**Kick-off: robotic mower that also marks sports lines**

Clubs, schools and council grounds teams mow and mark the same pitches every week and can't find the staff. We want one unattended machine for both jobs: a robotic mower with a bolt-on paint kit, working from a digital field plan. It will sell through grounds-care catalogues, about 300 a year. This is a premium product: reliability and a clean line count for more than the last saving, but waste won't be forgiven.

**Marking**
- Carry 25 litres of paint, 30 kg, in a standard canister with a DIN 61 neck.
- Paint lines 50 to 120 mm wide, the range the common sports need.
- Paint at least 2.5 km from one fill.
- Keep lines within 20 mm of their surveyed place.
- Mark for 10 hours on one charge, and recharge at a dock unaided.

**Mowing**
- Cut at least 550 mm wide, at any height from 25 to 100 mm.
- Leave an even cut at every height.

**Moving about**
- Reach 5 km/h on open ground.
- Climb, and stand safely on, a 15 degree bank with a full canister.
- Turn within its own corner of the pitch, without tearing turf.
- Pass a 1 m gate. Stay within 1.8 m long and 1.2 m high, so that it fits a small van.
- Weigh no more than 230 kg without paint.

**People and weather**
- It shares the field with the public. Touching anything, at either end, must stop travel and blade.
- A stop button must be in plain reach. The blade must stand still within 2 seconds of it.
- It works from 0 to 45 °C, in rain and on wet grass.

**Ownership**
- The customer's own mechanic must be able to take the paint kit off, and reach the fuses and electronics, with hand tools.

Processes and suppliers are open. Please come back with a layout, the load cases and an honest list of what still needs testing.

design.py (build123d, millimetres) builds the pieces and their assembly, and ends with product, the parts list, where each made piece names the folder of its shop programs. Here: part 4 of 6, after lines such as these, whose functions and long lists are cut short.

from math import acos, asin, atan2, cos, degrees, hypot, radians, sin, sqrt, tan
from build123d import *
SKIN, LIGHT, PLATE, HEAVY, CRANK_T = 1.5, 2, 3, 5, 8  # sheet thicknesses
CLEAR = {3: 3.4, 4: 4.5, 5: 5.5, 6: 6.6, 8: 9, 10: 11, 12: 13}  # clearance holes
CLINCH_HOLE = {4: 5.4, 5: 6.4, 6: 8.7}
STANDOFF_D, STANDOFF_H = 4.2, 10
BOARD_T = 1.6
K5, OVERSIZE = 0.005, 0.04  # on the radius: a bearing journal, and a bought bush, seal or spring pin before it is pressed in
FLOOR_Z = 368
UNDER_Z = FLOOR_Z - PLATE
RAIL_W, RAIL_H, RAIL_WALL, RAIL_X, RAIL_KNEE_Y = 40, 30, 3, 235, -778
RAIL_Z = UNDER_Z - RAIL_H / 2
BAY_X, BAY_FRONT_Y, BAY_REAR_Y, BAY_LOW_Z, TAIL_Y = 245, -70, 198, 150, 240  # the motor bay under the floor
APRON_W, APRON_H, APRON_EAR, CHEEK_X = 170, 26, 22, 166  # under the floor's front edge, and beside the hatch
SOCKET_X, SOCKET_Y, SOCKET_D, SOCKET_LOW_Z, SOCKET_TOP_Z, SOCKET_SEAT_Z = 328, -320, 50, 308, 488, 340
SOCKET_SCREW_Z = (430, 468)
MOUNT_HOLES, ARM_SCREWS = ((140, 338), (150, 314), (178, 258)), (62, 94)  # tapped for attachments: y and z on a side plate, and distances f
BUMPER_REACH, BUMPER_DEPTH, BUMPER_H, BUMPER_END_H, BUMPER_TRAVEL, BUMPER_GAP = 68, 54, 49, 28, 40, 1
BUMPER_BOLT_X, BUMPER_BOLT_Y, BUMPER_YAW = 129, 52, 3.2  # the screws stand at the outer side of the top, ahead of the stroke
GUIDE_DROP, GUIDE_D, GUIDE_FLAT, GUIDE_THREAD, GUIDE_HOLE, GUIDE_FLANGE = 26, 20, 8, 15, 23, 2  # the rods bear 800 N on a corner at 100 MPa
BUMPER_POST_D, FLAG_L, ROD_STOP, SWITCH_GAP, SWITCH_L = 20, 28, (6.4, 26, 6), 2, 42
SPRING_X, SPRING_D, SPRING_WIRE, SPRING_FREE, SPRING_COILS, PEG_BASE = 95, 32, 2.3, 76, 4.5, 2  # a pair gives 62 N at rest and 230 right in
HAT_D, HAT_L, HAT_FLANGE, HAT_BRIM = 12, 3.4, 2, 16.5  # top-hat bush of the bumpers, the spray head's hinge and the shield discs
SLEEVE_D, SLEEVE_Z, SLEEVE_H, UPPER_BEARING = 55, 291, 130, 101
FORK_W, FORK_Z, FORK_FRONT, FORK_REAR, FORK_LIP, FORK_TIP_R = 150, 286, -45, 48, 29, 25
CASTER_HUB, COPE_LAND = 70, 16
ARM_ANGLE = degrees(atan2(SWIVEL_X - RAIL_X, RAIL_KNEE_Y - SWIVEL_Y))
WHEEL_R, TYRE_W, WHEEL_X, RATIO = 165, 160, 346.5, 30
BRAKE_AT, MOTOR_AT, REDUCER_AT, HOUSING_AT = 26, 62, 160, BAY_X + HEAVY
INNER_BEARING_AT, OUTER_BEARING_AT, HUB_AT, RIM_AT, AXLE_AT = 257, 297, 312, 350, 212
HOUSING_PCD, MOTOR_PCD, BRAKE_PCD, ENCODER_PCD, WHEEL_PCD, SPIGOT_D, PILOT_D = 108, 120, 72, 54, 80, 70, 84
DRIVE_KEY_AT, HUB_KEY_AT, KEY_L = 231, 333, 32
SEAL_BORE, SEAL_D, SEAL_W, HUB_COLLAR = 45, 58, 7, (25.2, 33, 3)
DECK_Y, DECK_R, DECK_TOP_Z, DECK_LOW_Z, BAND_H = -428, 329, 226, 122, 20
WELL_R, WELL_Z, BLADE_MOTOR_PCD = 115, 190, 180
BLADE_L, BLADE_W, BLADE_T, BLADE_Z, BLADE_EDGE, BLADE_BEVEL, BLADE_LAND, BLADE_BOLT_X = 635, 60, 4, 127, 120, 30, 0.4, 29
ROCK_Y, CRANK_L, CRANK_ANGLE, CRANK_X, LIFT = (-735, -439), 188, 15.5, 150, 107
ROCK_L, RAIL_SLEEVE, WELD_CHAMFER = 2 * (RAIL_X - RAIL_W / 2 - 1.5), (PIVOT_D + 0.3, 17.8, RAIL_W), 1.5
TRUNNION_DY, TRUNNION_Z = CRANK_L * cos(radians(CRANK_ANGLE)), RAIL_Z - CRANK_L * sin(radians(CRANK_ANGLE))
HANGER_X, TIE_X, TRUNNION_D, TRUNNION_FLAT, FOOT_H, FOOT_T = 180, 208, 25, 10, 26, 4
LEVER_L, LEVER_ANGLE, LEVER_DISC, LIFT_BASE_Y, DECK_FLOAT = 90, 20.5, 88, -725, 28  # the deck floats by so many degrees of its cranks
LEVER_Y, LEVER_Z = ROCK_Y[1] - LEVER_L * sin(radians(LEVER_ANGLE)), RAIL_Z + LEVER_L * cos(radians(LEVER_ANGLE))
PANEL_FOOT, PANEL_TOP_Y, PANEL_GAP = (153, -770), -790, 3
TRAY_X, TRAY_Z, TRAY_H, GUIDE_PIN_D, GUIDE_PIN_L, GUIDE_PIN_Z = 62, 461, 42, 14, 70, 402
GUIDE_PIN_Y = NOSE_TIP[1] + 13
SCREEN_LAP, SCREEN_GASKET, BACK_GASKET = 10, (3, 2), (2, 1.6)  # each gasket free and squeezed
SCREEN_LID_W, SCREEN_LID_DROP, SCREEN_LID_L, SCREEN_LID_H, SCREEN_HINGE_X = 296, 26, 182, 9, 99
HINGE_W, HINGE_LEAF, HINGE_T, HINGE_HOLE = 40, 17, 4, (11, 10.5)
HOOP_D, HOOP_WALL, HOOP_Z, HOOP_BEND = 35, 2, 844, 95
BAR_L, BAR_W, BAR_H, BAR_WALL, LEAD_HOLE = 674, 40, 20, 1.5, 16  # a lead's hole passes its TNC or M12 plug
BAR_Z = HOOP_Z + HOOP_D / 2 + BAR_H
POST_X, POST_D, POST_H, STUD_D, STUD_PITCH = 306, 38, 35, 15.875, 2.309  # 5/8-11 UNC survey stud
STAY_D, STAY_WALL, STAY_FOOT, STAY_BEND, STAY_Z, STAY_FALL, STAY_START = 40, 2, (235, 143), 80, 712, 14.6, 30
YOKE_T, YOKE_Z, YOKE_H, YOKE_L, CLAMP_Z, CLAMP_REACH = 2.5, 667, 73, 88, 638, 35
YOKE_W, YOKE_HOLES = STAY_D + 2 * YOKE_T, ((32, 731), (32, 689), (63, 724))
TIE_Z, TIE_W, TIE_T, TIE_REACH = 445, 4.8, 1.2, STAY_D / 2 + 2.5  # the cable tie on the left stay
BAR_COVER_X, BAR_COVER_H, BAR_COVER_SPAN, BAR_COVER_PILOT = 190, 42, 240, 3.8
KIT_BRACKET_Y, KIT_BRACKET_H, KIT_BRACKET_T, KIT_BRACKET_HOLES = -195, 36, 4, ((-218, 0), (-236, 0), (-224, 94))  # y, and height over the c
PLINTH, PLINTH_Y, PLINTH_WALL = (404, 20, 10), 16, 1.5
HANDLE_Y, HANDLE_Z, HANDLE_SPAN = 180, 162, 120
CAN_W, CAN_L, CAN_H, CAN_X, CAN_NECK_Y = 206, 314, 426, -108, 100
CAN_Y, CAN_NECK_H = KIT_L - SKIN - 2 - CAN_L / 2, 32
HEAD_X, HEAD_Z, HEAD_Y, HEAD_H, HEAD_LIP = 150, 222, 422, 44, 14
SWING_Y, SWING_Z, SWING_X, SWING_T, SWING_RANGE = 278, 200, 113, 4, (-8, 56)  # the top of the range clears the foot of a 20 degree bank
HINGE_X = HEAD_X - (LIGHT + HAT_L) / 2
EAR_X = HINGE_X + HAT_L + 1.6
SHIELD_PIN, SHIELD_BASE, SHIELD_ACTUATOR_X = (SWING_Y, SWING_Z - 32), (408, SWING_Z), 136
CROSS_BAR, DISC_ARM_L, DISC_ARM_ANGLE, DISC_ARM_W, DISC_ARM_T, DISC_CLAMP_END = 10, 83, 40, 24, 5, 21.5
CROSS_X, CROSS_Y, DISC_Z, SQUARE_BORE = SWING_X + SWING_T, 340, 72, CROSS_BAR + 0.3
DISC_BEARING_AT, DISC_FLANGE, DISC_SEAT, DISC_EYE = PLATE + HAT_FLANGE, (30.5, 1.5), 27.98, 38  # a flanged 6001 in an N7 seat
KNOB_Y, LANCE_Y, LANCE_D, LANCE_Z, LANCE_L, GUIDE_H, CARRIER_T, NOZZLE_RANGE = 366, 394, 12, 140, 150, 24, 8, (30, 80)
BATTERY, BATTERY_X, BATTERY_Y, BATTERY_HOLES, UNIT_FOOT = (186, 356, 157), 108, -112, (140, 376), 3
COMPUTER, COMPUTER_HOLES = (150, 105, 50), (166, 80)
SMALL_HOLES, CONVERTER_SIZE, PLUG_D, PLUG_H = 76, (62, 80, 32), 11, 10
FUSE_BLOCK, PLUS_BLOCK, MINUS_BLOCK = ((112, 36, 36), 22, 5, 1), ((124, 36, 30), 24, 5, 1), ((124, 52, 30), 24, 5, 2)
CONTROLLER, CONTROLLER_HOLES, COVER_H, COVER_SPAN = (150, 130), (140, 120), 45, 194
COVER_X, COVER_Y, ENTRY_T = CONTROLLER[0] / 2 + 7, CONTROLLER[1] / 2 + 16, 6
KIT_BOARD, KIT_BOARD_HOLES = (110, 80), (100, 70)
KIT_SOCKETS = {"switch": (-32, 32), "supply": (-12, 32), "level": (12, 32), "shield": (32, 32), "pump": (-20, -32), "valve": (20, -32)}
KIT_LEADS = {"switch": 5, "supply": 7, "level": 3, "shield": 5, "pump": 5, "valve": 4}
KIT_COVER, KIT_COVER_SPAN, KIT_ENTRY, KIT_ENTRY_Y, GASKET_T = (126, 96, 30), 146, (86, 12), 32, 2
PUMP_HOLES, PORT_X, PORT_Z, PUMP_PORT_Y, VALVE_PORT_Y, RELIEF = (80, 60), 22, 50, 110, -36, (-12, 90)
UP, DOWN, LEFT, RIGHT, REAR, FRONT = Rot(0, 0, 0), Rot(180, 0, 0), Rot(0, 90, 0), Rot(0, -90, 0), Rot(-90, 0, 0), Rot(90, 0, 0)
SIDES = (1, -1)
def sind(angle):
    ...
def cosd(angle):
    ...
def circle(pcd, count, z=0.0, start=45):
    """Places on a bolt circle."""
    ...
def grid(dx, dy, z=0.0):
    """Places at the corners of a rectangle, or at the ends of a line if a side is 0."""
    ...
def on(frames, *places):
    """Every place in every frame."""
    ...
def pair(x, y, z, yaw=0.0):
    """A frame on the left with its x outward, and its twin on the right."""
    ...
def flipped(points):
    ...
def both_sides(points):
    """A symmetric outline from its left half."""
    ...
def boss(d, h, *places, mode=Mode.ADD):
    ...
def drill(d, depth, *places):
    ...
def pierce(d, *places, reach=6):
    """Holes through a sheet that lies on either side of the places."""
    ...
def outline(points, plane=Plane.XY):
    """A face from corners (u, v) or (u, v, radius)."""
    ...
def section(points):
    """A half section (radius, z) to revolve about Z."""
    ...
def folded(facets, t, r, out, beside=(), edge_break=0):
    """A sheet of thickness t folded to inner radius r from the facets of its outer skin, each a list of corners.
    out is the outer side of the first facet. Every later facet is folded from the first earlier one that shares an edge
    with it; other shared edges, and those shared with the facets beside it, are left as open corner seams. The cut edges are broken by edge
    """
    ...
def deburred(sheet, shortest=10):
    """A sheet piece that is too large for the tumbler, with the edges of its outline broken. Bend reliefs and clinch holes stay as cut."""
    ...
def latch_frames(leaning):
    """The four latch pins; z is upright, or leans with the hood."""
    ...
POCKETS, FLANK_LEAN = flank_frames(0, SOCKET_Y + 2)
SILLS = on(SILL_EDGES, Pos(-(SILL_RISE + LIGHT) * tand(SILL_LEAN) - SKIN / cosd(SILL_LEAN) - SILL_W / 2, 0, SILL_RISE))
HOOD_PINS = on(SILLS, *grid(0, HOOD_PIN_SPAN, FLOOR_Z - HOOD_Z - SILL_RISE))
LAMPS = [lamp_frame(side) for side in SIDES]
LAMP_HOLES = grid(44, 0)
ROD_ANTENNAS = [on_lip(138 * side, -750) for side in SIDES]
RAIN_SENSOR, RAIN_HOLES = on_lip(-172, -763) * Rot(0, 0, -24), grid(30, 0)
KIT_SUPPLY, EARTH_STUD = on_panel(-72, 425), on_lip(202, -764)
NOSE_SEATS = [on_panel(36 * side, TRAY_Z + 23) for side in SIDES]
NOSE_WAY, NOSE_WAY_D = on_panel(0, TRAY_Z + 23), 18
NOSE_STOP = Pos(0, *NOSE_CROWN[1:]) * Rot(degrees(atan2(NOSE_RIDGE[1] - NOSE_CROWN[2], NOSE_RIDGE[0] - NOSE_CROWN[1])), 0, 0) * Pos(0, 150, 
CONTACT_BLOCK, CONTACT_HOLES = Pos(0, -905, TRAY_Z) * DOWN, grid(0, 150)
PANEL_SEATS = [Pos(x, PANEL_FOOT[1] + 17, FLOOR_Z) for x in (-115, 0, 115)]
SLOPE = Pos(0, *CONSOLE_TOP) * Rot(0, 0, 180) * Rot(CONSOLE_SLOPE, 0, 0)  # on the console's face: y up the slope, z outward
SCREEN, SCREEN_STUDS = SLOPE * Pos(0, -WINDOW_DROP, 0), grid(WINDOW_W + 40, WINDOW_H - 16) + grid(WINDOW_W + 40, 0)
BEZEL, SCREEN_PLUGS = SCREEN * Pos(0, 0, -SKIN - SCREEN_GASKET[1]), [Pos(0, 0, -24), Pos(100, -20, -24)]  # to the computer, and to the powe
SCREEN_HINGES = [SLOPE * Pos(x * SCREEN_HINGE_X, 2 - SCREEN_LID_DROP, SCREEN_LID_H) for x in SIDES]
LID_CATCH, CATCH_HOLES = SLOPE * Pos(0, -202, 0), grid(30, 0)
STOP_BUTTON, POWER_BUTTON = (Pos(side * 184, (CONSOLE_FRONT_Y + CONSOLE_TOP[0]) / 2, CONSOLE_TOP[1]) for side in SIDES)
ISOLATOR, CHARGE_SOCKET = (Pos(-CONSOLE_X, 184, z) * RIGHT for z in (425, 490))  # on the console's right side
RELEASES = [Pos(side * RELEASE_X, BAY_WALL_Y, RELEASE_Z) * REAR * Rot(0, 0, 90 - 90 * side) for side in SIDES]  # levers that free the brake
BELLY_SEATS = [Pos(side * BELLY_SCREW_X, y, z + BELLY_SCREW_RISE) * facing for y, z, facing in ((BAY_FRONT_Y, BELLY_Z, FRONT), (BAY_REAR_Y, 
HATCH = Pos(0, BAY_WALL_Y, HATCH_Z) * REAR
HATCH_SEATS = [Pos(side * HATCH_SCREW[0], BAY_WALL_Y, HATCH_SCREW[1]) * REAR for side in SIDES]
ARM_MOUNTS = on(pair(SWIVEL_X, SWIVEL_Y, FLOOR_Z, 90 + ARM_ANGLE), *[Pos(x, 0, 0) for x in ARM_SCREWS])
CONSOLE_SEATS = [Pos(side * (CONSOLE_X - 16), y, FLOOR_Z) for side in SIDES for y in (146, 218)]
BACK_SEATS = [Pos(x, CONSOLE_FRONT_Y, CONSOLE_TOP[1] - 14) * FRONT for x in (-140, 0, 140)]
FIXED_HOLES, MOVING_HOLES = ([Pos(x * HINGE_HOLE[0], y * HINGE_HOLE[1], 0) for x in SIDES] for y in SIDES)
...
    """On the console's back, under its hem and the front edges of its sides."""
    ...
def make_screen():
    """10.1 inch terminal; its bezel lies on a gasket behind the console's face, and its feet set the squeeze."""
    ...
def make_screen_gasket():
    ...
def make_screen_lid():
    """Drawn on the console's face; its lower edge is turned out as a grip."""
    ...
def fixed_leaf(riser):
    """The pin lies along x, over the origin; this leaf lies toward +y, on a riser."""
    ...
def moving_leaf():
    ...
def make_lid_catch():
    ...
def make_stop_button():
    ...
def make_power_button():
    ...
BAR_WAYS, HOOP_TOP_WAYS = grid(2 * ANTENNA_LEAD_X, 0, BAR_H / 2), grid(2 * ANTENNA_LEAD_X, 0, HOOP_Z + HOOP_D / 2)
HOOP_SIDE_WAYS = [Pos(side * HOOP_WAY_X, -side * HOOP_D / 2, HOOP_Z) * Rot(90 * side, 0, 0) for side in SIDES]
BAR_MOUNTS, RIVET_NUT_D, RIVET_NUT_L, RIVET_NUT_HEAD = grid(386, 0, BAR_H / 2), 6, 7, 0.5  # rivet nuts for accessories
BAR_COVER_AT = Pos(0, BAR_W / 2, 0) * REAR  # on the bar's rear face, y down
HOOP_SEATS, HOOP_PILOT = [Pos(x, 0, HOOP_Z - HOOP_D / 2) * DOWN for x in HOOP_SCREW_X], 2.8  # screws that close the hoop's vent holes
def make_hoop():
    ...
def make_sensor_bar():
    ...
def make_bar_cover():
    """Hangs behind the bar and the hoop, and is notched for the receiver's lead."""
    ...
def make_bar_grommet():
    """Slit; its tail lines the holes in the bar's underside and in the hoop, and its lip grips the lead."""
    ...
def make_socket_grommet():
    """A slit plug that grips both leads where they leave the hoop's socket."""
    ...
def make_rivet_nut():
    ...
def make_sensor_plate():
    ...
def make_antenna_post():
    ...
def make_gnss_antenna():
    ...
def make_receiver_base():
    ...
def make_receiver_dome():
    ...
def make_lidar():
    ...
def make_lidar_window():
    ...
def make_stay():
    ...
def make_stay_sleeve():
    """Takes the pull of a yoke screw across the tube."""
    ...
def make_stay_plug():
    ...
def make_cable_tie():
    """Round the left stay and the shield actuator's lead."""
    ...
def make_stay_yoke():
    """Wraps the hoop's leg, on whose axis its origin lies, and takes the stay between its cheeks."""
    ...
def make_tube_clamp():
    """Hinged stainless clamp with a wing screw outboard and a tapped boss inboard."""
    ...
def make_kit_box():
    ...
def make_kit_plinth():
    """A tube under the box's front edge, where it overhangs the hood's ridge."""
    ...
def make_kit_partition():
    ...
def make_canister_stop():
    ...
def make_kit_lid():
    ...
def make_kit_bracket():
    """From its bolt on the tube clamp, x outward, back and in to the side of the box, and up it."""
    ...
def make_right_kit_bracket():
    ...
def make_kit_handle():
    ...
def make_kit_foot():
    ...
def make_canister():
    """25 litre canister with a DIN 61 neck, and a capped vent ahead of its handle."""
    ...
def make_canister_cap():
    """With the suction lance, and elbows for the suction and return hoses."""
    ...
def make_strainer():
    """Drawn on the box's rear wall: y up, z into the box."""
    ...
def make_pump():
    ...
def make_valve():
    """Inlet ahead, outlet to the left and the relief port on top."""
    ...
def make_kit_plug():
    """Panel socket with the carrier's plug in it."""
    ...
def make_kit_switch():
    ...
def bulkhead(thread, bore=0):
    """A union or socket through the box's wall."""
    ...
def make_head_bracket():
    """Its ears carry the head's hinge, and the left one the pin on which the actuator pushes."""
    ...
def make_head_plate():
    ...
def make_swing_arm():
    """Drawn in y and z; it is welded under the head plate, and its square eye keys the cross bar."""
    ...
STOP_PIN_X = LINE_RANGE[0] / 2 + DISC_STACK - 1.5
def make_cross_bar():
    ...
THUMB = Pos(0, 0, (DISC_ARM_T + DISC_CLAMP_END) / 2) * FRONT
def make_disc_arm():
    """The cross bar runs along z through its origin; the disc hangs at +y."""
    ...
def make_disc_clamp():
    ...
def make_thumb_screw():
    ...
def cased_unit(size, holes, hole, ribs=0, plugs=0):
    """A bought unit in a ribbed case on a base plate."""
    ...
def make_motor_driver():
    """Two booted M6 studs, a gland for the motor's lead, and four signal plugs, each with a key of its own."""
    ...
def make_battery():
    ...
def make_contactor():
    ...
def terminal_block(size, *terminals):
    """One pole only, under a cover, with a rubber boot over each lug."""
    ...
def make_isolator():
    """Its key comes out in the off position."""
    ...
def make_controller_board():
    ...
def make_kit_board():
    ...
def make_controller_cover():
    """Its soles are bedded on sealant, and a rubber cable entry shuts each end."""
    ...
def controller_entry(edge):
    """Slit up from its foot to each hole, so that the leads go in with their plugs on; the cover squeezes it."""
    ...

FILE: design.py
def make_kit_board_cover():
    """Welded at its corners; it keeps a paint leak and the rain off the board."""
    (w, l, h), foot = KIT_COVER, GASKET_T + SKIN
    x, y = w / 2, l / 2
    top = both_sides([(x, -y, h), (x, y, h)])
    wall = [*top[:2], (x, y, foot), (x, -y, foot)]
    sole = [*wall[2:], (x + 18, -y, foot), (x + 18, y, foot)]
    ends = [both_sides([(x, side * y, h), (x, side * y, foot), (x - 4, side * y, GASKET_T)]) for side in SIDES]
    with BuildPart() as cover:
        add(folded([top, wall, flipped(wall), sole, flipped(sole), *ends], SKIN, SKIN, (0, 0, 1)))
        with BuildSketch(*grid(0, 2 * KIT_ENTRY_Y, h)):
            RectangleRounded(*KIT_ENTRY, 3)
        extrude(amount=-SKIN, mode=Mode.SUBTRACT)
        pierce(CLEAR[4], *grid(KIT_COVER_SPAN, 0))
    return cover.part


def make_kit_gasket():
    w, l, _ = KIT_COVER
    with BuildPart() as gasket:
        with BuildSketch():
            Rectangle(w + 36, l + 6)
            Rectangle(w - 10, l - 10, mode=Mode.SUBTRACT)
        extrude(amount=GASKET_T + 0.4)
        pierce(CLEAR[4], *grid(KIT_COVER_SPAN, 0))
    return gasket.part


def kit_entry(edge):
    """A slit rubber strip that clips into the cover round its leads."""
    w, l = KIT_ENTRY
    with BuildPart() as entry:
        for z, t, lip in ((0, 2, 2), (-SKIN, SKIN, 0), (-2 * SKIN, SKIN, 0.8)):
            with BuildSketch(Plane.XY.offset(z)):
                RectangleRounded(w + 2 * lip, l + 2 * lip, 3 + lip)
            extrude(amount=t)
        for name, (x, y) in KIT_SOCKETS.items():
            if y * edge > 0:
                pierce(KIT_LEADS[name], Pos(x, 0, 0))
    return entry.part


def grommet(hole, t, wall):
    r = hole / 2
    with BuildPart() as rubber:
        revolve(section([(r - wall, -t - 1.5), (r + 1, -t - 1.5), (r + 1, -t), (r, -t), (r, 0), (r + 3, 0), (r + 3, 2), (r - wall, 2)]), Axis.Z)
    return rubber.part


def floor_grommet(*leads):
    """A solid plug, slit to each hole so that the leads go in with their plugs on; its hole in the floor squeezes it shut on them."""
    with BuildPart() as rubber:
        add(grommet(GROMMET_HOLE, PLATE, GROMMET_HOLE / 2))
        for x, y, d in leads:
            pierce(d, Pos(x, y, 0))
    return rubber.part


def make_blade_gland():
    """Seals and grips the blade motor's lead, whose loop below follows the deck."""
    with BuildPart() as gland:
        add([hexagon(36, 5), hexagon(36, 14, 9)])
        revolve(section([(0, -GLAND_THREAD), (GROMMET_HOLE / 2, -GLAND_THREAD), (GROMMET_HOLE / 2, 23), (17.5, 23), (17.5, 31, 6), (0, 31)]), Axis.Z)
        drill(BLADE_LEAD, 31, high(31))
        drill(24, GLAND_THREAD + 10, high(10))
    return gland.part


# ---------------------------------------------------------------- standard parts
ACROSS_FLATS = {3: 5.5, 4: 7, 5: 8, 6: 10, 8: 13, 10: 16, 12: 18, 16: 24}
HEX_KEY = {3: 2.5, 4: 3, 5: 4, 6: 5, 8: 6}


def hexagon(af, height, z=0.0):
    return Solid.extrude(outline([(af / sqrt(3) * cosd(a), af / sqrt(3) * sind(a)) for a in range(0, 360, 60)], Plane.XY.offset(z)), (0, 0, height))


def cap_screw(d, length):
    with BuildPart() as screw:
        boss({3: 5.5, 4: 7, 5: 8.5, 6: 10, 8: 13}[d], d)
        boss(d, length, DOWN)
        add(hexagon(HEX_KEY[d], d, 0.45 * d), mode=Mode.SUBTRACT)
    return screw.part


def button_screw(d, length):
    r, h = {3: (2.85, 1.65), 4: (3.8, 2.2), 5: (4.75, 2.75), 6: (5.25, 3.3), 8: (7, 4.4)}[d]
    with BuildPart() as screw:
        revolve(section([(0, -length), (d / 2, -length), (d / 2, 0), (r, 0), (r, 0.15 * h), (0.9 * r, 0.4 * h), (0.42 * r, h), (0, h)]), Axis.Z)
        add(hexagon(0.6 * d, h, 0.4 * h), mode=Mode.SUBTRACT)
    return screw.part


def tapping_screw(d, length):
    with BuildPart() as screw:
        revolve(section([(0, -length), (0.1 * d, -length), (d / 2, 0.8 * d - length), (d / 2, 0), (0.94 * d, 0), (0.94 * d, 0.48 * d), (0.64 * d, 0.83 * d), (0, 0.83 * d)]), Axis.Z)
    return screw.part


def hex_bolt(d, length):
    with BuildPart() as bolt:
        add(hexagon(ACROSS_FLATS[d], {8: 5.3, 10: 6.4, 12: 7.5}[d]))
        boss(d, length, DOWN)
    return bolt.part


def shoulder_screw(d, length, thread, thread_l):
    with BuildPart() as screw:
        boss(1.6 * d, 0.7 * d)
        boss(d - 0.03, length, DOWN)
        boss(thread, length + thread_l, DOWN)
        add(hexagon(d / 2, d, 0.25 * d), mode=Mode.SUBTRACT)
    return screw.part


def nut(d, height, af=None):
    with BuildPart() as body:
        add(hexagon(af or ACROSS_FLATS[d], height))
        drill(d, height, Pos(0, 0, height))
    return body.part


def lock_nut(d):
    body, whole = {4: (3.2, 5), 5: (4.7, 6.2), 6: (5.2, 7), 8: (6.8, 9.2), 10: (8.4, 11.4), 12: (10.8, 14.4), 16: (14.8, 19.6)}[d]
    with BuildPart() as locking:
        add(hexagon(ACROSS_FLATS[d], body))
        boss(0.9 * ACROSS_FLATS[d], whole)
        drill(d, whole, Pos(0, 0, whole))
    return locking.part


def washer(d):
    return ring(*{8: (8.4, 16, 1.6), 10: (10.5, 20, 2), 16: (17, 30, 3)}[d])


def clinch_nut(d):
    with BuildPart() as body:
        boss(*{4: (7.9, 2), 5: (8.7, 2), 6: (11, 4)}[d])
        boss(CLINCH_HOLE[d], 0.9, DOWN)
        pierce(d, UP)
    return body.part


def pin(d, length):
    with BuildPart() as rod:
        boss(d, length)
    return rod.part


def shank(d, length):
    """A set screw or threaded rod, from z = 0 down."""
    with BuildPart() as rod:
        boss(d, length, DOWN)
    return rod.part


BEARINGS = {6001: (12, 17.1, 28, 8), 6004: (20, 27, 42, 12), 6201: (12, 18.4, 32, 10), 6205: (25, 33.6, 52, 15)}


def inner_ring(number):
    bore, race, _, width = BEARINGS[number]
    with BuildPart() as inner:
        add(ring(bore, race, width))
        with Locations(high(width / 2)):
            Torus(race / 2, width / 5)
    return inner.part


def outer_ring(number):
    _, race, d, width = BEARINGS[number]
    with BuildPart() as outer:
        add(ring(race + 0.1, d, width))
        with Locations(high(width / 2)):
            Torus(race / 2, width / 5 + 0.05, mode=Mode.SUBTRACT)
    return outer.part


def make_disc_bearing_outer():
    with BuildPart() as outer:
        add(outer_ring(6001))
        add(ring(BEARINGS[6001][2] - 1, *DISC_FLANGE))
    return outer.part


# ---------------------------------------------------------------- assembly
AT = {}  # the places of each piece's copies


def put(name, piece, places=(UP,)):
    AT[name] = list(places)
    return [place * piece for place in places]


def high(z):
    return Pos(0, 0, z)


def behind(z):
    """A screw or nut that bears on the far side of z."""
    return Pos(0, 0, z) * DOWN


if __name__ == "__main__":
    knees = [Pos(side * RAIL_X, RAIL_KNEE_Y, RAIL_Z) for side in SIDES]
    cranks = on(ROCKS, *[Pos(side * CRANK_X, 0, 0) * Rot(-CRANK_ANGLE, 0, 0) for side in SIDES])
    trunnions = on(HANGERS, high(TRUNNION_Z) * LEFT)
    lift_base, lift_eye = Pos(0, LIFT_BASE_Y, LEVER_Z), Pos(0, LEVER_Y, LEVER_Z)
    ends = lambda x: [Pos(x, 0, 0) * LEFT, Pos(-x, 0, 0) * RIGHT]
    swivel_bearings = on(SWIVELS, high(SLEEVE_Z), high(SLEEVE_Z + UPPER_BEARING))
    caster_bearings = on(CASTER_AXLES, high(CASTER_HUB / 2 - 10), high(-CASTER_HUB / 2))
    axle_bearings = on(AXLES, high(INNER_BEARING_AT), high(OUTER_BEARING_AT))
    bumper_bolts = on(BUMPERS, *[Pos(side * BUMPER_BOLT_X, BUMPER_BOLT_Y, 0) for side in SIDES])
    flags = [tail * high(GUIDE_FLANGE + ROD_STOP[2]) * Rot(0, 0, 180 * (k % 2)) for k, tail in enumerate(GUIDE_TAILS)]
    blade, blade_motor = DECK * high(BLADE_Z), on([DECK], *circle(BLADE_MOTOR_PCD, 4, WELL_Z))
    sockets = on([Pos(side * SOCKET_X, SOCKET_Y, 0) for side in SIDES], Rot(0, 0, 90))
    kit_hinges, cap = on([KIT], *KIT_HINGES), CANISTER * Pos(0, CAN_NECK_Y, CAN_H + CAN_NECK_H)
    hinge_seats = on(SCREEN_HINGES + kit_hinges, *MOVING_HOLES) + on(kit_hinges, *FIXED_HOLES)
    kit_seats = on([KIT], *on([PUMP], *grid(*PUMP_HOLES)), *on([VALVE], *VALVE_HOLES))
    board_posts = on([CONTROLLER_AT * high(-PLATE)], *grid(*CONTROLLER_HOLES)) + on([KIT * KIT_BOARD_AT * high(-SKIN)], *grid(*KIT_BOARD_HOLES))
    bar = Pos(0, SOCKET_Y, BAR_Z - BAR_H / 2)
    knob, lance = Pos(0, KNOB_Y, HEAD_Z), Pos(0, LANCE_Y, 0)
    shield_base, shield_eye = Pos(HEAD_X, *SHIELD_BASE) * LEFT, Pos(EAR_X, *SHIELD_PIN) * LEFT
    head_hinges, kit_cover = on([SWING], *ends(HINGE_X)), KIT * KIT_BOARD_AT
    disc_hubs, disc_bearings, disc_bearing_w = on(DISC_ARMS, LEFT), on(DISCS, high(DISC_BEARING_AT)), BEARINGS[6001][3]
    seals = on([high(FLOOR_Z + SEAL_T / 2)], UP, Rot(0, 180, 0))

    assembly = Compound(children=[
        *put("Floor", deburred(make_floor(), 0)),  # Floor
        *put("Slot cover", make_slot_cover(), CRANK_SLOTS),  # Slot cover
        *put("Rail", make_rail(), [knees[0] * Rot(0, 0, 90), knees[1] * Rot(0, 0, 90) * DOWN]),  # Rail
        *put("Rail sleeve", make_rail_sleeve(), [place for side in SIDES for place in on(ROCKS, Pos(side * (RAIL_X - RAIL_W / 2), 0, 0) * Rot(0, 90 * side, 0))]),  # Rail sleeve
        *put("Front arm", make_front_arm(), [knees[0] * Rot(0, 0, ARM_ANGLE - 90) * DOWN, knees[1] * Rot(0, 0, -ARM_ANGLE - 90)]),  # Front arm
        *put("Side plate", deburred(make_side_plate()), [Pos(BAY_X, 0, 0), Pos(-BAY_X - HEAVY, 0, 0)]),  # Side plate
        *put("Bay front", deburred(make_bay_front())),  # Bay front
        *put("Bay rear", make_bay_rear()),  # Bay rear
        *put("Front beam", deburred(make_front_beam())),  # Front beam
        *put("Beam sole", deburred(make_beam_sole())),  # Beam sole
        *put("Beam grommet", grommet(BEAM_WAY_D, PLATE, 5.5), [BEAM_WAY]),  # Beam grommet
        *put("Rear beam", deburred(make_rear_beam())),  # Rear beam
        *put("Outrigger", make_outrigger(), on(SOCKETS, high(UNDER_Z))),  # Outrigger
        *put("Socket plate", make_socket_plate(), on(SOCKETS, high(UNDER_Z - RAIL_H - HEAVY))),  # Socket plate
        *put("Hoop socket", make_hoop_socket(), on(sockets, high(SOCKET_LOW_Z))),  # Hoop socket
        *put("Caster sleeve", make_caster_sleeve(), on(SWIVELS, high(SLEEVE_Z))),  # Caster sleeve
        *put("Actuator lug", make_actuator_lug(), on([lift_base], Pos(10, 0, 0), Pos(-10 - HEAVY, 0, 0))),  # Actuator lug
        *put("Nose post", make_nose_post()),  # Nose post
        *put("Latch base", make_latch_base(), latch_frames(False)),  # Latch base
        *put("Front apron", make_front_apron(), [Pos(0, PANEL_FOOT[1] - 2, UNDER_Z - APRON_H / 2) * FRONT]),  # Front apron
        *put("Hatch cheek", make_hatch_cheek(), [Pos(CHEEK_X, 0, 0), Pos(-CHEEK_X - PLATE, 0, 0)]),  # Hatch cheek
        *put("Hood pin", make_hood_pin(), HOOD_PINS),  # Hood pin
        *put("Grommet", floor_grommet(NOSE_LEAD), GROMMETS[4:]),  # Grommet
        *put("Left floor grommet", floor_grommet(ANTENNA_LEAD, LIDAR_LEAD), GROMMETS[:1]),  # Left floor grommet
        *put("Right floor grommet", floor_grommet(ANTENNA_LEAD, RECEIVER_LEAD), GROMMETS[1:2]),  # Right floor grommet
        *put("Bay grommet", floor_grommet(*BAY_LEADS.values()), GROMMETS[2:3]),  # Bay grommet
        *put("Tail grommet", floor_grommet(*TAIL_LEADS.values()), GROMMETS[3:4]),  # Tail grommet
        *put("Blade gland", make_blade_gland(), [GLAND_AT]),  # Blade gland
        *put("Gland nut", nut(GROMMET_HOLE, 6, 41), [GLAND_AT * behind(-PLATE)]),  # Gland nut
        *put("Belly plate", deburred(make_belly_plate())),  # Belly plate
        *put("Belly screw", button_screw(6, 12), BELLY_SEATS),  # Belly screw
        *put("Belly nut", clinch_nut(6), on(BELLY_SEATS, behind(-PLATE - SKIN))),  # Belly nut
        *put("Hatch", make_hatch(), [HATCH]),  # Hatch
        *put("Hatch screw", button_screw(5, 10), on(HATCH_SEATS, high(SKIN))),  # Hatch screw
        *put("Hatch nut", clinch_nut(5), on(HATCH_SEATS, behind(-PLATE))),  # Hatch nut
        *put("Mount screw", button_screw(6, 8), [end for y, z in MOUNT_HOLES for end in on([Pos(0, y, z)], *ends(BAY_X + HEAVY))]),  # Mount screw
        *put("Arm screw", cap_screw(5, 6), ARM_MOUNTS),  # Arm screw

        *put("Bumper", make_bumper(), BUMPERS),  # Bumper
        *put("Spring peg", make_spring_peg(), BUMPER_SPRINGS + on(BUMPER_SPRINGS, behind(BUMPER_REACH - PLATE))),  # Spring peg
        *put("Bumper spring", make_bumper_spring(), on(BUMPER_SPRINGS, high(PEG_BASE))),  # Bumper spring
        *put("Guide bush", make_guide_bush(), GUIDE_MOUTHS + GUIDE_TAILS),  # Guide bush
        *put("Bumper post", make_bumper_post(), on(bumper_bolts, high(-BUMPER_POST[2]))),  # Bumper post
        *put("Bumper rod", make_bumper_rod(), on(bumper_bolts, GUIDE_EYE)),  # Bumper rod
        *put("Hat bush", make_hat_bush(), on(bumper_bolts, behind(HAT_L)) + head_hinges + on(disc_bearings, UP, behind(disc_bearing_w))),  # Hat bush
        *put("Bumper screw", cap_screw(8, 60), on(bumper_bolts, high(HAT_L + HAT_FLANGE))),  # Bumper screw
        *put("Bumper nut", lock_nut(8), on(bumper_bolts, behind(-GUIDE_DROP - GUIDE_FLAT))),  # Bumper nut
        *put("Bumper buffer", make_bumper_buffer(), BUFFERS),  # Bumper buffer
        *put("Buffer nut", lock_nut(6), on(BUFFERS, behind(-PLATE))),  # Buffer nut
        *put("Rod stop", make_rod_stop(), on(GUIDE_TAILS, high(GUIDE_FLANGE))),  # Rod stop
        *put("Bumper flag", make_bumper_flag(), flags),  # Bumper flag
        *put("Flag screw", cap_screw(6, 20), on(flags, high(PLATE))),  # Flag screw
        *put("Bumper switch", make_bumper_switch(), BUMPER_SWITCHES),  # Bumper switch
        *put("Switch nut", nut(12, 4, 17), on(BUMPER_SWITCHES, UP, behind(-PLATE))),  # Switch nut

        *put("Caster fork", make_caster_fork(), SWIVELS),  # Caster fork
        *put("Fork doubler", make_fork_doubler(), on(SWIVELS, behind(FORK_Z - HEAVY))),  # Fork doubler
        *put("Caster stem", make_caster_stem(), on(SWIVELS, high(FORK_Z))),  # Caster stem
        *put("Swivel bearing inner", inner_ring(6004), swivel_bearings),  # Swivel bearing inner
        *put("Swivel bearing outer", outer_ring(6004), swivel_bearings),  # Swivel bearing outer
        *put("Swivel spacer", make_swivel_spacer(), on(SWIVELS, high(SLEEVE_Z + 12))),  # Swivel spacer
        *put("Stem washer", make_stem_washer(), on(SWIVELS, high(SLEEVE_Z + UPPER_BEARING + 12))),  # Stem washer
        *put("Stem nut", nut(16, 8), on(SWIVELS, high(SLEEVE_Z + UPPER_BEARING + 12 + STEM_WASHER[2]))),  # Stem nut
        *put("Sleeve cap", make_sleeve_cap(), on(SWIVELS, high(SLEEVE_Z + SLEEVE_H))),  # Sleeve cap
        *put("Caster tyre", make_caster_tyre(), CASTER_AXLES),  # Caster tyre
        *put("Caster rim", make_caster_rim(), CASTER_AXLES),  # Caster rim
        *put("Caster bearing inner", inner_ring(6201), caster_bearings),  # Caster bearing inner
        *put("Caster bearing outer", outer_ring(6201), caster_bearings),  # Caster bearing outer
        *put("Hub spacer", make_hub_spacer(), on(CASTER_AXLES, high(10 - CASTER_HUB / 2))),  # Hub spacer
        *put("Fork spacer", make_fork_spacer(), on(CASTER_AXLES, high(CASTER_HUB / 2), behind(-CASTER_HUB / 2))),  # Fork spacer
        *put("Caster bolt", hex_bolt(12, 170), on(CASTER_AXLES, behind(-FORK_W / 2))),  # Caster bolt
        *put("Caster nut", lock_nut(12), on(CASTER_AXLES, high(FORK_W / 2))),  # Caster nut

        *put("Wheel motor stator", make_wheel_stator(), AXLES),  # Wheel motor stator
        *put("Wheel motor rotor", make_wheel_rotor(), AXLES),  # Wheel motor rotor
        *put("Motor screw", cap_screw(6, 20), on(AXLES, *on(circle(MOTOR_PCD, 4, REDUCER_AT - 8), DOWN))),  # Motor screw
        *put("Wheel brake", make_wheel_brake(), AXLES),  # Wheel brake
        *put("Brake hub", make_brake_hub(), AXLES),  # Brake hub
        *put("Brake release", make_brake_release(), RELEASES),  # Brake release
        *put("Release nut", nut(12, 4, 17), on(RELEASES, behind(-PLATE))),  # Release nut
        *put("Brake screw", cap_screw(5, 45), on(AXLES, *on(circle(BRAKE_PCD, 3, BRAKE_AT), DOWN))),  # Brake screw
        *put("Wheel encoder", make_wheel_encoder(), AXLES),  # Wheel encoder
        *put("Encoder hub", make_encoder_hub(), AXLES),  # Encoder hub
        *put("Encoder screw", cap_screw(3, 10), on(AXLES, *on(circle(ENCODER_PCD, 2, BRAKE_AT - 3, 90), DOWN))),  # Encoder screw
        *put("Reducer case", make_reducer_case(), AXLES),  # Reducer case
        *put("Reducer input", make_reducer_input(), AXLES),  # Reducer input
        *put("Reducer output", make_reducer_output(), AXLES),  # Reducer output
        *put("Reducer screw", cap_screw(6, 16), on(AXLES, *circle(HOUSING_PCD, 2, HOUSING_AT, 0))),  # Reducer screw
        *put("Axle housing", make_axle_housing(), AXLES),  # Axle housing
        *put("Housing screw", cap_screw(8, 25), on(AXLES, *circle(HOUSING_PCD, 4, HOUSING_AT + 10))),  # Housing screw
        *put("Axle bearing inner", inner_ring(6205), axle_bearings),  # Axle bearing inner
        *put("Axle bearing outer", outer_ring(6205), axle_bearings),  # Axle bearing outer
        *put("Axle spacer", make_axle_spacer(), on(AXLES, high(INNER_BEARING_AT + 15))),  # Axle spacer
        *put("Axle seal", make_axle_seal(), on(AXLES, high(HOUSING_END - SEAL_W))),  # Axle seal
        *put("Axle", make_axle(), AXLES),  # Axle
        *put("Drive key", key(*AXLE_KEYS[0][:2]), on(AXLES, Pos(AXLE_KEYS[0][2] - AXLE_KEYS[0][3], 0, DRIVE_KEY_AT))),  # Drive key
        *put("Hub key", key(*AXLE_KEYS[1][:2]), on(AXLES, Pos(HUB_KEY_SEAT, 0, HUB_KEY_AT))),  # Hub key
        *put("Hub collar", make_hub_collar(), on(AXLES, high(HUB_AT))),  # Hub collar
        *put("Wheel hub", make_wheel_hub(), AXLES),  # Wheel hub
        *put("Axle washer", make_axle_washer(), on(AXLES, high(RIM_AT + 4))),  # Axle washer
        *put("Axle nut", lock_nut(16), on(AXLES, high(RIM_AT + 4 + AXLE_WASHER[2]))),  # Axle nut
        *put("Hub cap", make_hub_cap(), AXLES),  # Hub cap
        *put("Drive rim", make_drive_rim(), on(AXLES, high(WHEEL_X))),  # Drive rim
        *put("Drive tyre", make_drive_tyre(), on(AXLES, high(WHEEL_X))),  # Drive tyre
        *put("Wheel bolt", hex_bolt(10, 16), on(AXLES, *circle(WHEEL_PCD, 4, RIM_AT + 3))),  # Wheel bolt

        *put("Deck top", deburred(make_deck_top()), [DECK * high(DECK_TOP_Z - PLATE)]),  # Deck top
        *put("Deck skirt", deburred(make_deck_skirt()), [DECK * high(DECK_LOW_Z)]),  # Deck skirt
        *put("Deck band", deburred(make_deck_band(), 0), [DECK * high(DECK_LOW_Z) * Rot(0, 0, 180)]),  # Deck band
        *put("Well wall", make_well_wall(), [DECK * high(WELL_Z)]),  # Well wall
        *put("Well floor", make_well_floor(), [DECK * high(WELL_Z - HEAVY)]),  # Well floor
        *put("Front roller bracket", make_front_roller_bracket(), [Pos(ROLLERS[0].position), Pos(ROLLERS[1].position) * Rot(0, 180, 0)]),  # Front roller bracket
        *put("Rear roller bracket", make_rear_roller_bracket(), [Pos(ROLLERS[2].position) * DOWN, Pos(ROLLERS[3].position) * Rot(0, 0, 180)]),  # Rear roller bracket
        *put("Roller sleeve", make_roller_sleeve(), ROLLERS),  # Roller sleeve
        *put("Roller", make_roller(), on(ROLLERS, high(ROLLER_SLEEVE[2] / 2))),  # Roller
        *put("Roller washer", washer(10), on(ROLLERS, high(ROLLER_SLEEVE[2]))),  # Roller washer
        *put("Roller bolt", hex_bolt(10, 90), on(ROLLERS, high(ROLLER_SLEEVE[2] + 2))),  # Roller bolt
        *put("Roller nut", lock_nut(10), on(ROLLERS, behind(-PLATE))),  # Roller nut
        *put("Blade motor stator", make_blade_stator(), [DECK]),  # Blade motor stator
        *put("Blade motor rotor", make_blade_rotor(), [DECK]),  # Blade motor rotor
        *put("Blade motor screw", cap_screw(8, 30), on(blade_motor, high(10))),  # Blade motor screw
        *put("Blade motor nut", lock_nut(8), on(blade_motor, behind(-HEAVY))),  # Blade motor nut
        *put("Blade key", key(8, 7), [DECK * Pos(HUB_KEY_SEAT, 0, BLADE_KEY_Z)]),  # Blade key
        *put("Blade adapter", make_blade_adapter(), [blade * high(BLADE_T)]),  # Blade adapter
        *put("Blade", make_blade(), [blade]),  # Blade
        *put("Blade washer", washer(10), [blade * DOWN]),  # Blade washer
        *put("Blade bolt", hex_bolt(10, 30), [blade * behind(-2)]),  # Blade bolt
        *put("Shear bolt", hex_bolt(8, 16), on([blade], *on(grid(2 * BLADE_BOLT_X, 0), DOWN))),  # Shear bolt

        *put("Hanger foot", make_hanger_foot(), on(HANGERS, high(DECK_TOP_Z + FOOT_H))),  # Hanger foot
        *put("Hanger rod", shank(10, 100), on(HANGERS, high(DECK_TOP_Z + FOOT_H + 80))),  # Hanger rod
        *put("Foot nut", nut(10, 8.4), on(HANGERS, high(DECK_TOP_Z + FOOT_H))),  # Foot nut
        *put("Foot lock nut", lock_nut(10), on(HANGERS, behind(DECK_TOP_Z + FOOT_H - FOOT_T))),  # Foot lock nut
        *put("Level nut", nut(10, 8.4), on(HANGERS, behind(TRUNNION_Z - TRUNNION_FLAT))),  # Level nut
        *put("Hanger nut", lock_nut(10), on(HANGERS, high(TRUNNION_Z + TRUNNION_FLAT))),  # Hanger nut
        *put("Trunnion", make_trunnion(), trunnions),  # Trunnion
        *put("Trunnion washer", washer(10), on(trunnions, behind(TRUNNION_NECK))),  # Trunnion washer
        *put("Trunnion nut", lock_nut(10), on(trunnions, behind(TRUNNION_NECK - 2))),  # Trunnion nut
        *put("Tie bar", make_tie_bar(), [Pos(x, ROCK_Y[0] + TRUNNION_DY, TRUNNION_Z) for x in (TIE_X, -TIE_X - HEAVY)]),  # Tie bar
        *put("Tie nut", lock_nut(10), on(trunnions, high(TRUNNION_OUT + HEAVY))),  # Tie nut
        *put("Rockshaft", make_rockshaft(), on(ROCKS, LEFT)),  # Rockshaft
        *put("Lift crank", make_lift_crank(), cranks),  # Lift crank

        *put("Lift lever", make_lift_lever(), [ROCKS[1] * Rot(90 + LEVER_ANGLE, 0, 0)]),  # Lift lever
        *put("Rockshaft bush", make_pivot_bush(), on(ROCKS, *ends(ROCK_L / 2))),  # Rockshaft bush
        *put("Crank bush", make_pivot_bush(), on(trunnions, high(CRANK_X + CRANK_T / 2 - HANGER_X))),  # Crank bush
        *put("Lift rod", make_lift_rod(), on(ROCKS, LEFT)),  # Lift rod
        *put("Lift rod nut", lock_nut(12), on(ROCKS, *ends(RAIL_X + RAIL_W / 2))),  # Lift rod nut
        *put("Deck actuator", make_deck_actuator(), [lift_base * REAR]),  # Deck actuator
        *put("Deck actuator rod", make_deck_actuator_rod(), [lift_base * REAR]),  # Deck actuator rod
        *put("Lift base pin", shoulder_screw(10, 30, 8, 13), [lift_base * LEFT * high(15)]),  # Lift base pin
        *put("Lift eye pin", shoulder_screw(10, 20, 8, 13), [lift_eye * LEFT * high(10)]),  # Lift eye pin
        *put("Lift pin nut", lock_nut(8), [lift_base * LEFT * behind(-15), lift_eye * LEFT * behind(-10)]),  # Lift pin nut

        *put("Battery", make_battery(), BATTERIES),  # Battery
        *put("Battery screw", cap_screw(6, 12), on(BATTERY_SEATS, high(UNIT_FOOT))),  # Battery screw
        *put("Battery nut", clinch_nut(6), on(BATTERY_SEATS, behind(-PLATE))),  # Battery nut
        *put("Motor driver", make_motor_driver(), DRIVERS),  # Motor driver
        *put("Navigation computer", cased_unit(COMPUTER, COMPUTER_HOLES, 5, 10, 10), [COMPUTER_AT]),  # Navigation computer
        *put("Converter", cased_unit(CONVERTER_SIZE, (SMALL_HOLES, 0), 5, 4, 3), [CONVERTER]),  # Converter
        *put("Contactor", make_contactor(), [CONTACTOR]),  # Contactor
        *put("Main fuse", terminal_block(*FUSE_BLOCK), [FUSE]),  # Main fuse
        *put("Busbar", terminal_block(*PLUS_BLOCK), BUSBARS),  # Busbar
        *put("Minus bar", terminal_block(*MINUS_BLOCK), [MINUS_BAR]),  # Minus bar
        *put("Unit screw", cap_screw(5, 10), on(UNIT_SEATS + BAY_SEATS, high(UNIT_FOOT)) + on(COVER_SEATS, high(SKIN))),  # Unit screw
        *put("Unit nut", clinch_nut(5), on(UNIT_SEATS + BAY_SEATS + COVER_SEATS, behind(-PLATE))),  # Unit nut
        *put("Standoff", ring(3, STANDOFF_D, STANDOFF_H), board_posts),  # Standoff
        *put("Controller board", make_controller_board(), [CONTROLLER_AT * high(STANDOFF_H - PLATE)]),  # Controller board
        *put("Board screw", cap_screw(3, 8), on(board_posts, high(STANDOFF_H + BOARD_T))),  # Board screw
        *put("Controller cover", make_controller_cover(), [CONTROLLER_AT]),  # Controller cover
        *put("Inner cable entry", controller_entry(1), [CONTROLLER_AT * Pos(0, COVER_Y - ENTRY_T, 0)]),  # Inner cable entry
        *put("Outer cable entry", controller_entry(-1), [CONTROLLER_AT * Pos(0, ENTRY_T - COVER_Y, 0)]),  # Outer cable entry

        *put("Hood front", make_hood_front()),  # Hood front
        *put("Hood band", make_hood_band()),  # Hood band
        *put("Hood rear", make_hood_rear()),  # Hood rear
        *put("Hood sill", make_hood_sill(), SILLS),  # Hood sill
        *put("Hood pocket", make_hood_pocket(), POCKETS),  # Hood pocket
        *put("Hood seal", make_hood_seal(), seals),  # Hood seal
        *put("Rear hood seal", make_rear_hood_seal(), seals),  # Rear hood seal
        *put("Tail seal", make_tail_seal()),  # Tail seal
        *put("Panel seal", make_panel_seal()),  # Panel seal
        *put("Band seal", make_band_seal()),  # Band seal
        *put("Latch keeper", make_latch_keeper(), latch_frames(True)),  # Latch keeper
        *put("Hood latch", make_hood_latch(), latch_frames(True)),  # Hood latch
        *put("Latch screw", cap_screw(5, 35), on(latch_frames(False), REAR * high(12))),  # Latch screw
        *put("Latch nut", lock_nut(5), on(latch_frames(False), REAR * behind(-12))),  # Latch nut
        *put("Front panel", deburred(make_front_panel())),  # Front panel
        *put("Panel screw", cap_screw(6, 12), on(PANEL_SEATS + CONSOLE_SEATS, behind(-PLATE))),  # Panel screw
        *put("Panel nut", clinch_nut(6), on(PANEL_SEATS + CONSOLE_SEATS, high(SKIN))),  # Panel nut
        *put("Lamp", make_lamp(), LAMPS),  # Lamp
        *put("Lamp screw", button_screw(4, 10), on(LAMPS, *LAMP_HOLES)),  # Lamp screw
        *put("Rod antenna", make_rod_antenna(), ROD_ANTENNAS),  # Rod antenna
        *put("Antenna base", make_antenna_base(), ROD_ANTENNAS),  # Antenna base
        *put("Antenna nut", nut(12, 4, 17), on(ROD_ANTENNAS, behind(-SKIN))),  # Antenna nut
        *put("Rain sensor", make_rain_sensor(), [RAIN_SENSOR]),  # Rain sensor
        *put("Rain sensor screw", cap_screw(3, 8), on([RAIN_SENSOR], *on(RAIN_HOLES, behind(-SKIN)))),  # Rain sensor screw
        # The earth screw is a spare bonding point: nothing on board exceeds 60 V, so no protective earth is wired.
        *put("Earth screw", cap_screw(4, 6), [EARTH_STUD]),  # Earth screw
        *put("Earth nut", nut(4, 3.2), [EARTH_STUD * behind(-SKIN)]),  # Earth nut
        *put("Kit supply", make_kit_supply(), [KIT_SUPPLY]),  # Kit supply
        *put("Ring nut", nut(22, 5, 27), on([KIT_SUPPLY, STOP_BUTTON, KIT * KIT_SOCKET, KIT * KIT_SWITCH, CHARGE_SOCKET], behind(-SKIN)) + [ISOLATOR, POWER_BUTTON * behind(-SKIN), NOSE_STOP * behind(-SKIN)]),  # Ring nut
        *put("Nose cover", make_nose_cover()),  # Nose cover
        *put("Nose tray", deburred(make_nose_tray())),  # Nose tray
        *put("Guide pin", make_guide_pin(), pair(TRAY_X + GUIDE_PIN_D / 2, GUIDE_PIN_Y, GUIDE_PIN_Z)),  # Guide pin
        *put("Nose rib", make_nose_rib(), [Pos(0, GUIDE_PIN_Y, TRAY_Z + SKIN)]),  # Nose rib
        *put("Nose plate", make_nose_plate(), [NOSE_WAY * high(SKIN)]),  # Nose plate
        *put("Nose screw", cap_screw(6, 16), on(NOSE_SEATS, behind(-SKIN - PLATE))),  # Nose screw
        *put("Nose grommet", grommet(NOSE_WAY_D, PLATE + 2 * SKIN, 2), [NOSE_WAY * behind(-SKIN - PLATE)]),  # Nose grommet
        *put("Contact block", make_contact_block(), [CONTACT_BLOCK]),  # Contact block
        *put("Contact screw", cap_screw(5, 16), on([CONTACT_BLOCK * high(8)], *CONTACT_HOLES)),  # Contact screw
        *put("Contact nut", clinch_nut(5), on([CONTACT_BLOCK], *on(CONTACT_HOLES, behind(-SKIN)))),  # Contact nut

        *put("Console", deburred(make_console())),  # Console
        *put("Console back", deburred(make_console_back())),  # Console back
        *put("Back gasket", make_back_gasket()),  # Back gasket
        *put("Back screw", button_screw(5, 10), on(BACK_SEATS, high(BACK_GASKET[1] + SKIN))),  # Back screw
        *put("Back nut", clinch_nut(5), on(BACK_SEATS, behind(-SKIN))),  # Back nut
        *put("Screen", make_screen(), [BEZEL]),  # Screen
        *put("Screen gasket", make_screen_gasket(), [SCREEN * high(-SKIN)]),  # Screen gasket
        *put("Screen stud", pin(4, 15), on([SCREEN], *on(SCREEN_STUDS, DOWN))),  # Screen stud
        *put("Screen nut", lock_nut(4), on([BEZEL], *on(SCREEN_STUDS, behind(-3)))),  # Screen nut
        *put("Screen lid", deburred(make_screen_lid()), [SLOPE]),  # Screen lid
        *put("Screen hinge base", fixed_leaf(SCREEN_LID_H), SCREEN_HINGES),  # Screen hinge base
        *put("Screen hinge leaf", moving_leaf(), SCREEN_HINGES),  # Screen hinge leaf
        *put("Hinge base screw", button_screw(4, 20), on(SCREEN_HINGES, *on(FIXED_HOLES, high(HINGE_T)))),  # Hinge base screw
        *put("Hinge screw", button_screw(4, 8), on(hinge_seats, high(HINGE_T))),  # Hinge screw
        *put("Hinge nut", clinch_nut(4), on(hinge_seats + on(SCREEN_HINGES, *on(FIXED_HOLES, high(-SCREEN_LID_H))), behind(-SKIN))),  # Hinge nut
        *put("Lid catch", make_lid_catch(), [LID_CATCH]),  # Lid catch
        *put("Catch screw", cap_screw(3, 6), on([LID_CATCH], *on(CATCH_HOLES, behind(-SKIN)))),  # Catch screw
        *put("Stop button", make_stop_button(), [STOP_BUTTON, NOSE_STOP]),  # Stop button
        *put("Power button", make_power_button(), [POWER_BUTTON]),  # Power button
        *put("Isolator", make_isolator(), [ISOLATOR]),  # Isolator
        *put("Charge socket", make_charge_socket(), [CHARGE_SOCKET]),  # Charge socket

        *put("Hoop", make_hoop(), [Pos(0, SOCKET_Y, 0)]),  # Hoop
        *put("Socket screw", shank(8, 8), on(sockets, *[high(z) * LEFT * high(HOOP_D / 2 + 8) for z in SOCKET_SCREW_Z])),  # Socket screw
        *put("Sensor bar", make_sensor_bar(), [bar]),  # Sensor bar
        *put("Bar cover", deburred(make_bar_cover()), [bar * BAR_COVER_AT]),  # Bar cover
        *put("Bar cover screw", tapping_screw(4.8, 9.5), on([bar * BAR_COVER_AT], *grid(BAR_COVER_SPAN, 0, SKIN))),  # Bar cover screw
        *put("Bar grommet", make_bar_grommet(), on([bar], *BAR_WAYS)),  # Bar grommet
        *put("Hoop grommet", grommet(LEAD_HOLE, 5, 2.5), on([Pos(0, SOCKET_Y, 0)], *HOOP_SIDE_WAYS)),  # Hoop grommet
        *put("Hoop screw", tapping_screw(3.5, 6.5), on([Pos(0, SOCKET_Y, 0)], *HOOP_SEATS)),  # Hoop screw
        *put("Socket grommet", make_socket_grommet(), on(SOCKETS, behind(SOCKET_LOW_Z))),  # Socket grommet
        *put("Rivet nut", make_rivet_nut(), on([bar], *BAR_MOUNTS)),  # Rivet nut
        *put("Bar screw", cap_screw(4, 6), on([bar * high(RIVET_NUT_HEAD)], *BAR_MOUNTS)),  # Bar screw
        *put("Sensor plate", make_sensor_plate()),  # Sensor plate
        *put("Antenna post", make_antenna_post(), pair(POST_X, SOCKET_Y, BAR_Z)),  # Antenna post
        *put("GNSS antenna", make_gnss_antenna(), pair(POST_X, SOCKET_Y, BAR_Z + POST_H)),  # GNSS antenna
        *put("Receiver base", make_receiver_base(), [RECEIVER]),  # Receiver base
        *put("Receiver dome", make_receiver_dome(), [RECEIVER]),  # Receiver dome
        *put("Receiver screw", cap_screw(5, 12), on([RECEIVER], *on(RECEIVER_HOLES, behind(-PLATE)))),  # Receiver screw
        *put("LiDAR", make_lidar(), [LIDAR]),  # LiDAR
        *put("LiDAR window", make_lidar_window(), [LIDAR]),  # LiDAR window
        *put("LiDAR screw", cap_screw(3, 8), on([LIDAR], *on(LIDAR_HOLES, behind(-PLATE)))),  # LiDAR screw
        *put("Stay yoke", make_stay_yoke(), STAYS),  # Stay yoke
        *put("Stay", make_stay(), STAYS),  # Stay
        *put("Stay sleeve", make_stay_sleeve(), on(STAYS, *on(STAY_HOLES, high(-STAY_D / 2)))),  # Stay sleeve
        *put("Stay plug", make_stay_plug(), STAY_FEET),  # Stay plug
        *put("Stay foot screw", cap_screw(8, 20), on(STAY_FEET, behind(-PLATE))),  # Stay foot screw
        *put("Stay screw", button_screw(6, 55), on(STAYS[:1], *on(STAY_HOLES, high(YOKE_W / 2))) + on(STAYS[1:], *on(STAY_HOLES, behind(-YOKE_W / 2)))),  # Stay screw
        *put("Stay nut", lock_nut(6), on(STAYS[:1], *on(STAY_HOLES, behind(-YOKE_W / 2))) + on(STAYS[1:], *on(STAY_HOLES, high(YOKE_W / 2)))),  # Stay nut
        *put("Cable tie", make_cable_tie(), [Pos(*STAY_FOOT, TIE_Z)]),  # Cable tie
        *put("Tube clamp", make_tube_clamp(), on(SOCKETS, high(CLAMP_Z))),  # Tube clamp
        *put("Clamp screw", hex_bolt(8, 16), on(SOCKETS, high(CLAMP_Z) * RIGHT * high(CLAMP_REACH + KIT_BRACKET_T))),  # Clamp screw

        *put("Kit box", deburred(make_kit_box()), [KIT]),  # Kit box
        *put("Kit plinth", make_kit_plinth(), [KIT * Pos(0, PLINTH_Y, -PLINTH[2] / 2)]),  # Kit plinth
        *put("Kit partition", make_kit_partition(), [KIT]),  # Kit partition
        *put("Canister stop", make_canister_stop(), [KIT * Pos(CAN_X, CAN_Y - CAN_L / 2 - 1, SKIN)]),  # Canister stop
        *put("Kit foot", make_kit_foot(), on([KIT], *KIT_FEET)),  # Kit foot
        *put("Kit bracket", make_kit_bracket(), KIT_BRACKETS[:1]),  # Kit bracket
        *put("Right kit bracket", make_right_kit_bracket(), KIT_BRACKETS[1:]),  # Right kit bracket
        *put("Bracket screw", button_screw(6, 12), on(BRACKET_SEATS, behind(-SKIN))),  # Bracket screw
        *put("Bracket nut", clinch_nut(6), on(BRACKET_SEATS, high(KIT_BRACKET_T))),  # Bracket nut
        *put("Kit lid", deburred(make_kit_lid()), [KIT]),  # Kit lid
        *put("Kit hinge base", fixed_leaf(0), kit_hinges),  # Kit hinge base
        *put("Kit hinge leaf", moving_leaf(), kit_hinges),  # Kit hinge leaf
        *put("Kit handle", make_kit_handle(), on([KIT], *HANDLES)),  # Kit handle
        *put("Handle screw", button_screw(5, 10), on(on([KIT], *HANDLES), *on(grid(HANDLE_SPAN, 0), behind(-SKIN)))),  # Handle screw
        *put("Kit plug", make_kit_plug(), [KIT * KIT_SOCKET]),  # Kit plug
        *put("Kit switch", make_kit_switch(), [KIT * KIT_SWITCH]),  # Kit switch
        *put("Hose union", bulkhead(20, 8), [KIT * KIT_OUTLET]),  # Hose union
        *put("Hose union nut", nut(20, 5, 24), [KIT * KIT_OUTLET * behind(-SKIN)]),  # Hose union nut
        *put("Lead socket", bulkhead(12), [KIT * KIT_LEAD]),  # Lead socket
        *put("Lead socket nut", nut(12, 4, 17), [KIT * KIT_LEAD * behind(-SKIN)]),  # Lead socket nut
        *put("Kit board", make_kit_board(), [KIT * KIT_BOARD_AT * high(STANDOFF_H - SKIN)]),  # Kit board
        *put("Kit gasket", make_kit_gasket(), [kit_cover]),  # Kit gasket
        *put("Kit board cover", make_kit_board_cover(), [kit_cover]),  # Kit board cover
        *put("Upper cable entry", kit_entry(1), [kit_cover * Pos(0, KIT_ENTRY_Y, KIT_COVER[2])]),  # Upper cable entry
        *put("Lower cable entry", kit_entry(-1), [kit_cover * Pos(0, -KIT_ENTRY_Y, KIT_COVER[2])]),  # Lower cable entry
        *put("Cover screw", cap_screw(4, 8), on([kit_cover], *grid(KIT_COVER_SPAN, 0, GASKET_T + SKIN))),  # Cover screw
        *put("Cover nut", clinch_nut(4), on([kit_cover], *on(grid(KIT_COVER_SPAN, 0), behind(-SKIN)))),  # Cover nut
        *put("Pump", make_pump(), [KIT * PUMP]),  # Pump
        *put("Paint valve", make_valve(), [KIT * VALVE]),  # Paint valve
        *put("Pump screw", cap_screw(5, 10), on(kit_seats, high(UNIT_FOOT))),  # Pump screw
        *put("Pump nut", clinch_nut(5), on(kit_seats, behind(-SKIN))),  # Pump nut
        *put("Strainer", make_strainer(), [KIT * STRAINER]),  # Strainer
        *put("Strainer screw", button_screw(5, 8), on([KIT * STRAINER], *on(STRAINER_HOLES, behind(-SKIN)))),  # Strainer screw
        *put("Canister", make_canister(), [CANISTER]),  # Canister
        *put("Canister cap", make_canister_cap(), [cap]),  # Canister cap

        *put("Head bracket", deburred(make_head_bracket())),  # Head bracket
        *put("Head screw", cap_screw(6, 12), on(HEAD_SEATS, behind(-PLATE))),  # Head screw
        *put("Head nut", clinch_nut(6), on(HEAD_SEATS, high(PLATE))),  # Head nut
        *put("Head plate", deburred(make_head_plate())),  # Head plate
        *put("Swing washer", washer(8), on(head_hinges, high(HAT_L))),  # Swing washer
        *put("Swing screw", button_screw(8, 25), on(head_hinges, behind(-HAT_FLANGE))),  # Swing screw
        *put("Swing nut", lock_nut(8), on([SWING], *ends(EAR_X + PLATE))),  # Swing nut
        *put("Swing arm", make_swing_arm(), [Pos(SWING_X, 0, 0), Pos(-SWING_X - SWING_T, 0, 0)]),  # Swing arm
        *put("Cross bar", make_cross_bar(), [CROSS]),  # Cross bar
        *put("Cross bar washer", ring(6.4, 18, 1.6), on([CROSS], *ends(CROSS_X))),  # Cross bar washer
        *put("Cross bar screw", button_screw(6, 16), on([CROSS], *ends(CROSS_X + 1.6))),  # Cross bar screw
        *put("Stop pin", pin(3 + 2 * OVERSIZE, 16), on([CROSS], *grid(2 * STOP_PIN_X, 0, -8))),  # Stop pin
        *put("Disc arm", make_disc_arm(), disc_hubs),  # Disc arm
        *put("Disc clamp", make_disc_clamp(), disc_hubs),  # Disc clamp
        *put("Thumb screw", make_thumb_screw(), on(disc_hubs, THUMB * high(CROSS_BAR / 2 + 16))),  # Thumb screw
        *put("Disc bearing outer", make_disc_bearing_outer(), disc_bearings),  # Disc bearing outer
        *put("Disc bearing inner", inner_ring(6001), disc_bearings),  # Disc bearing inner
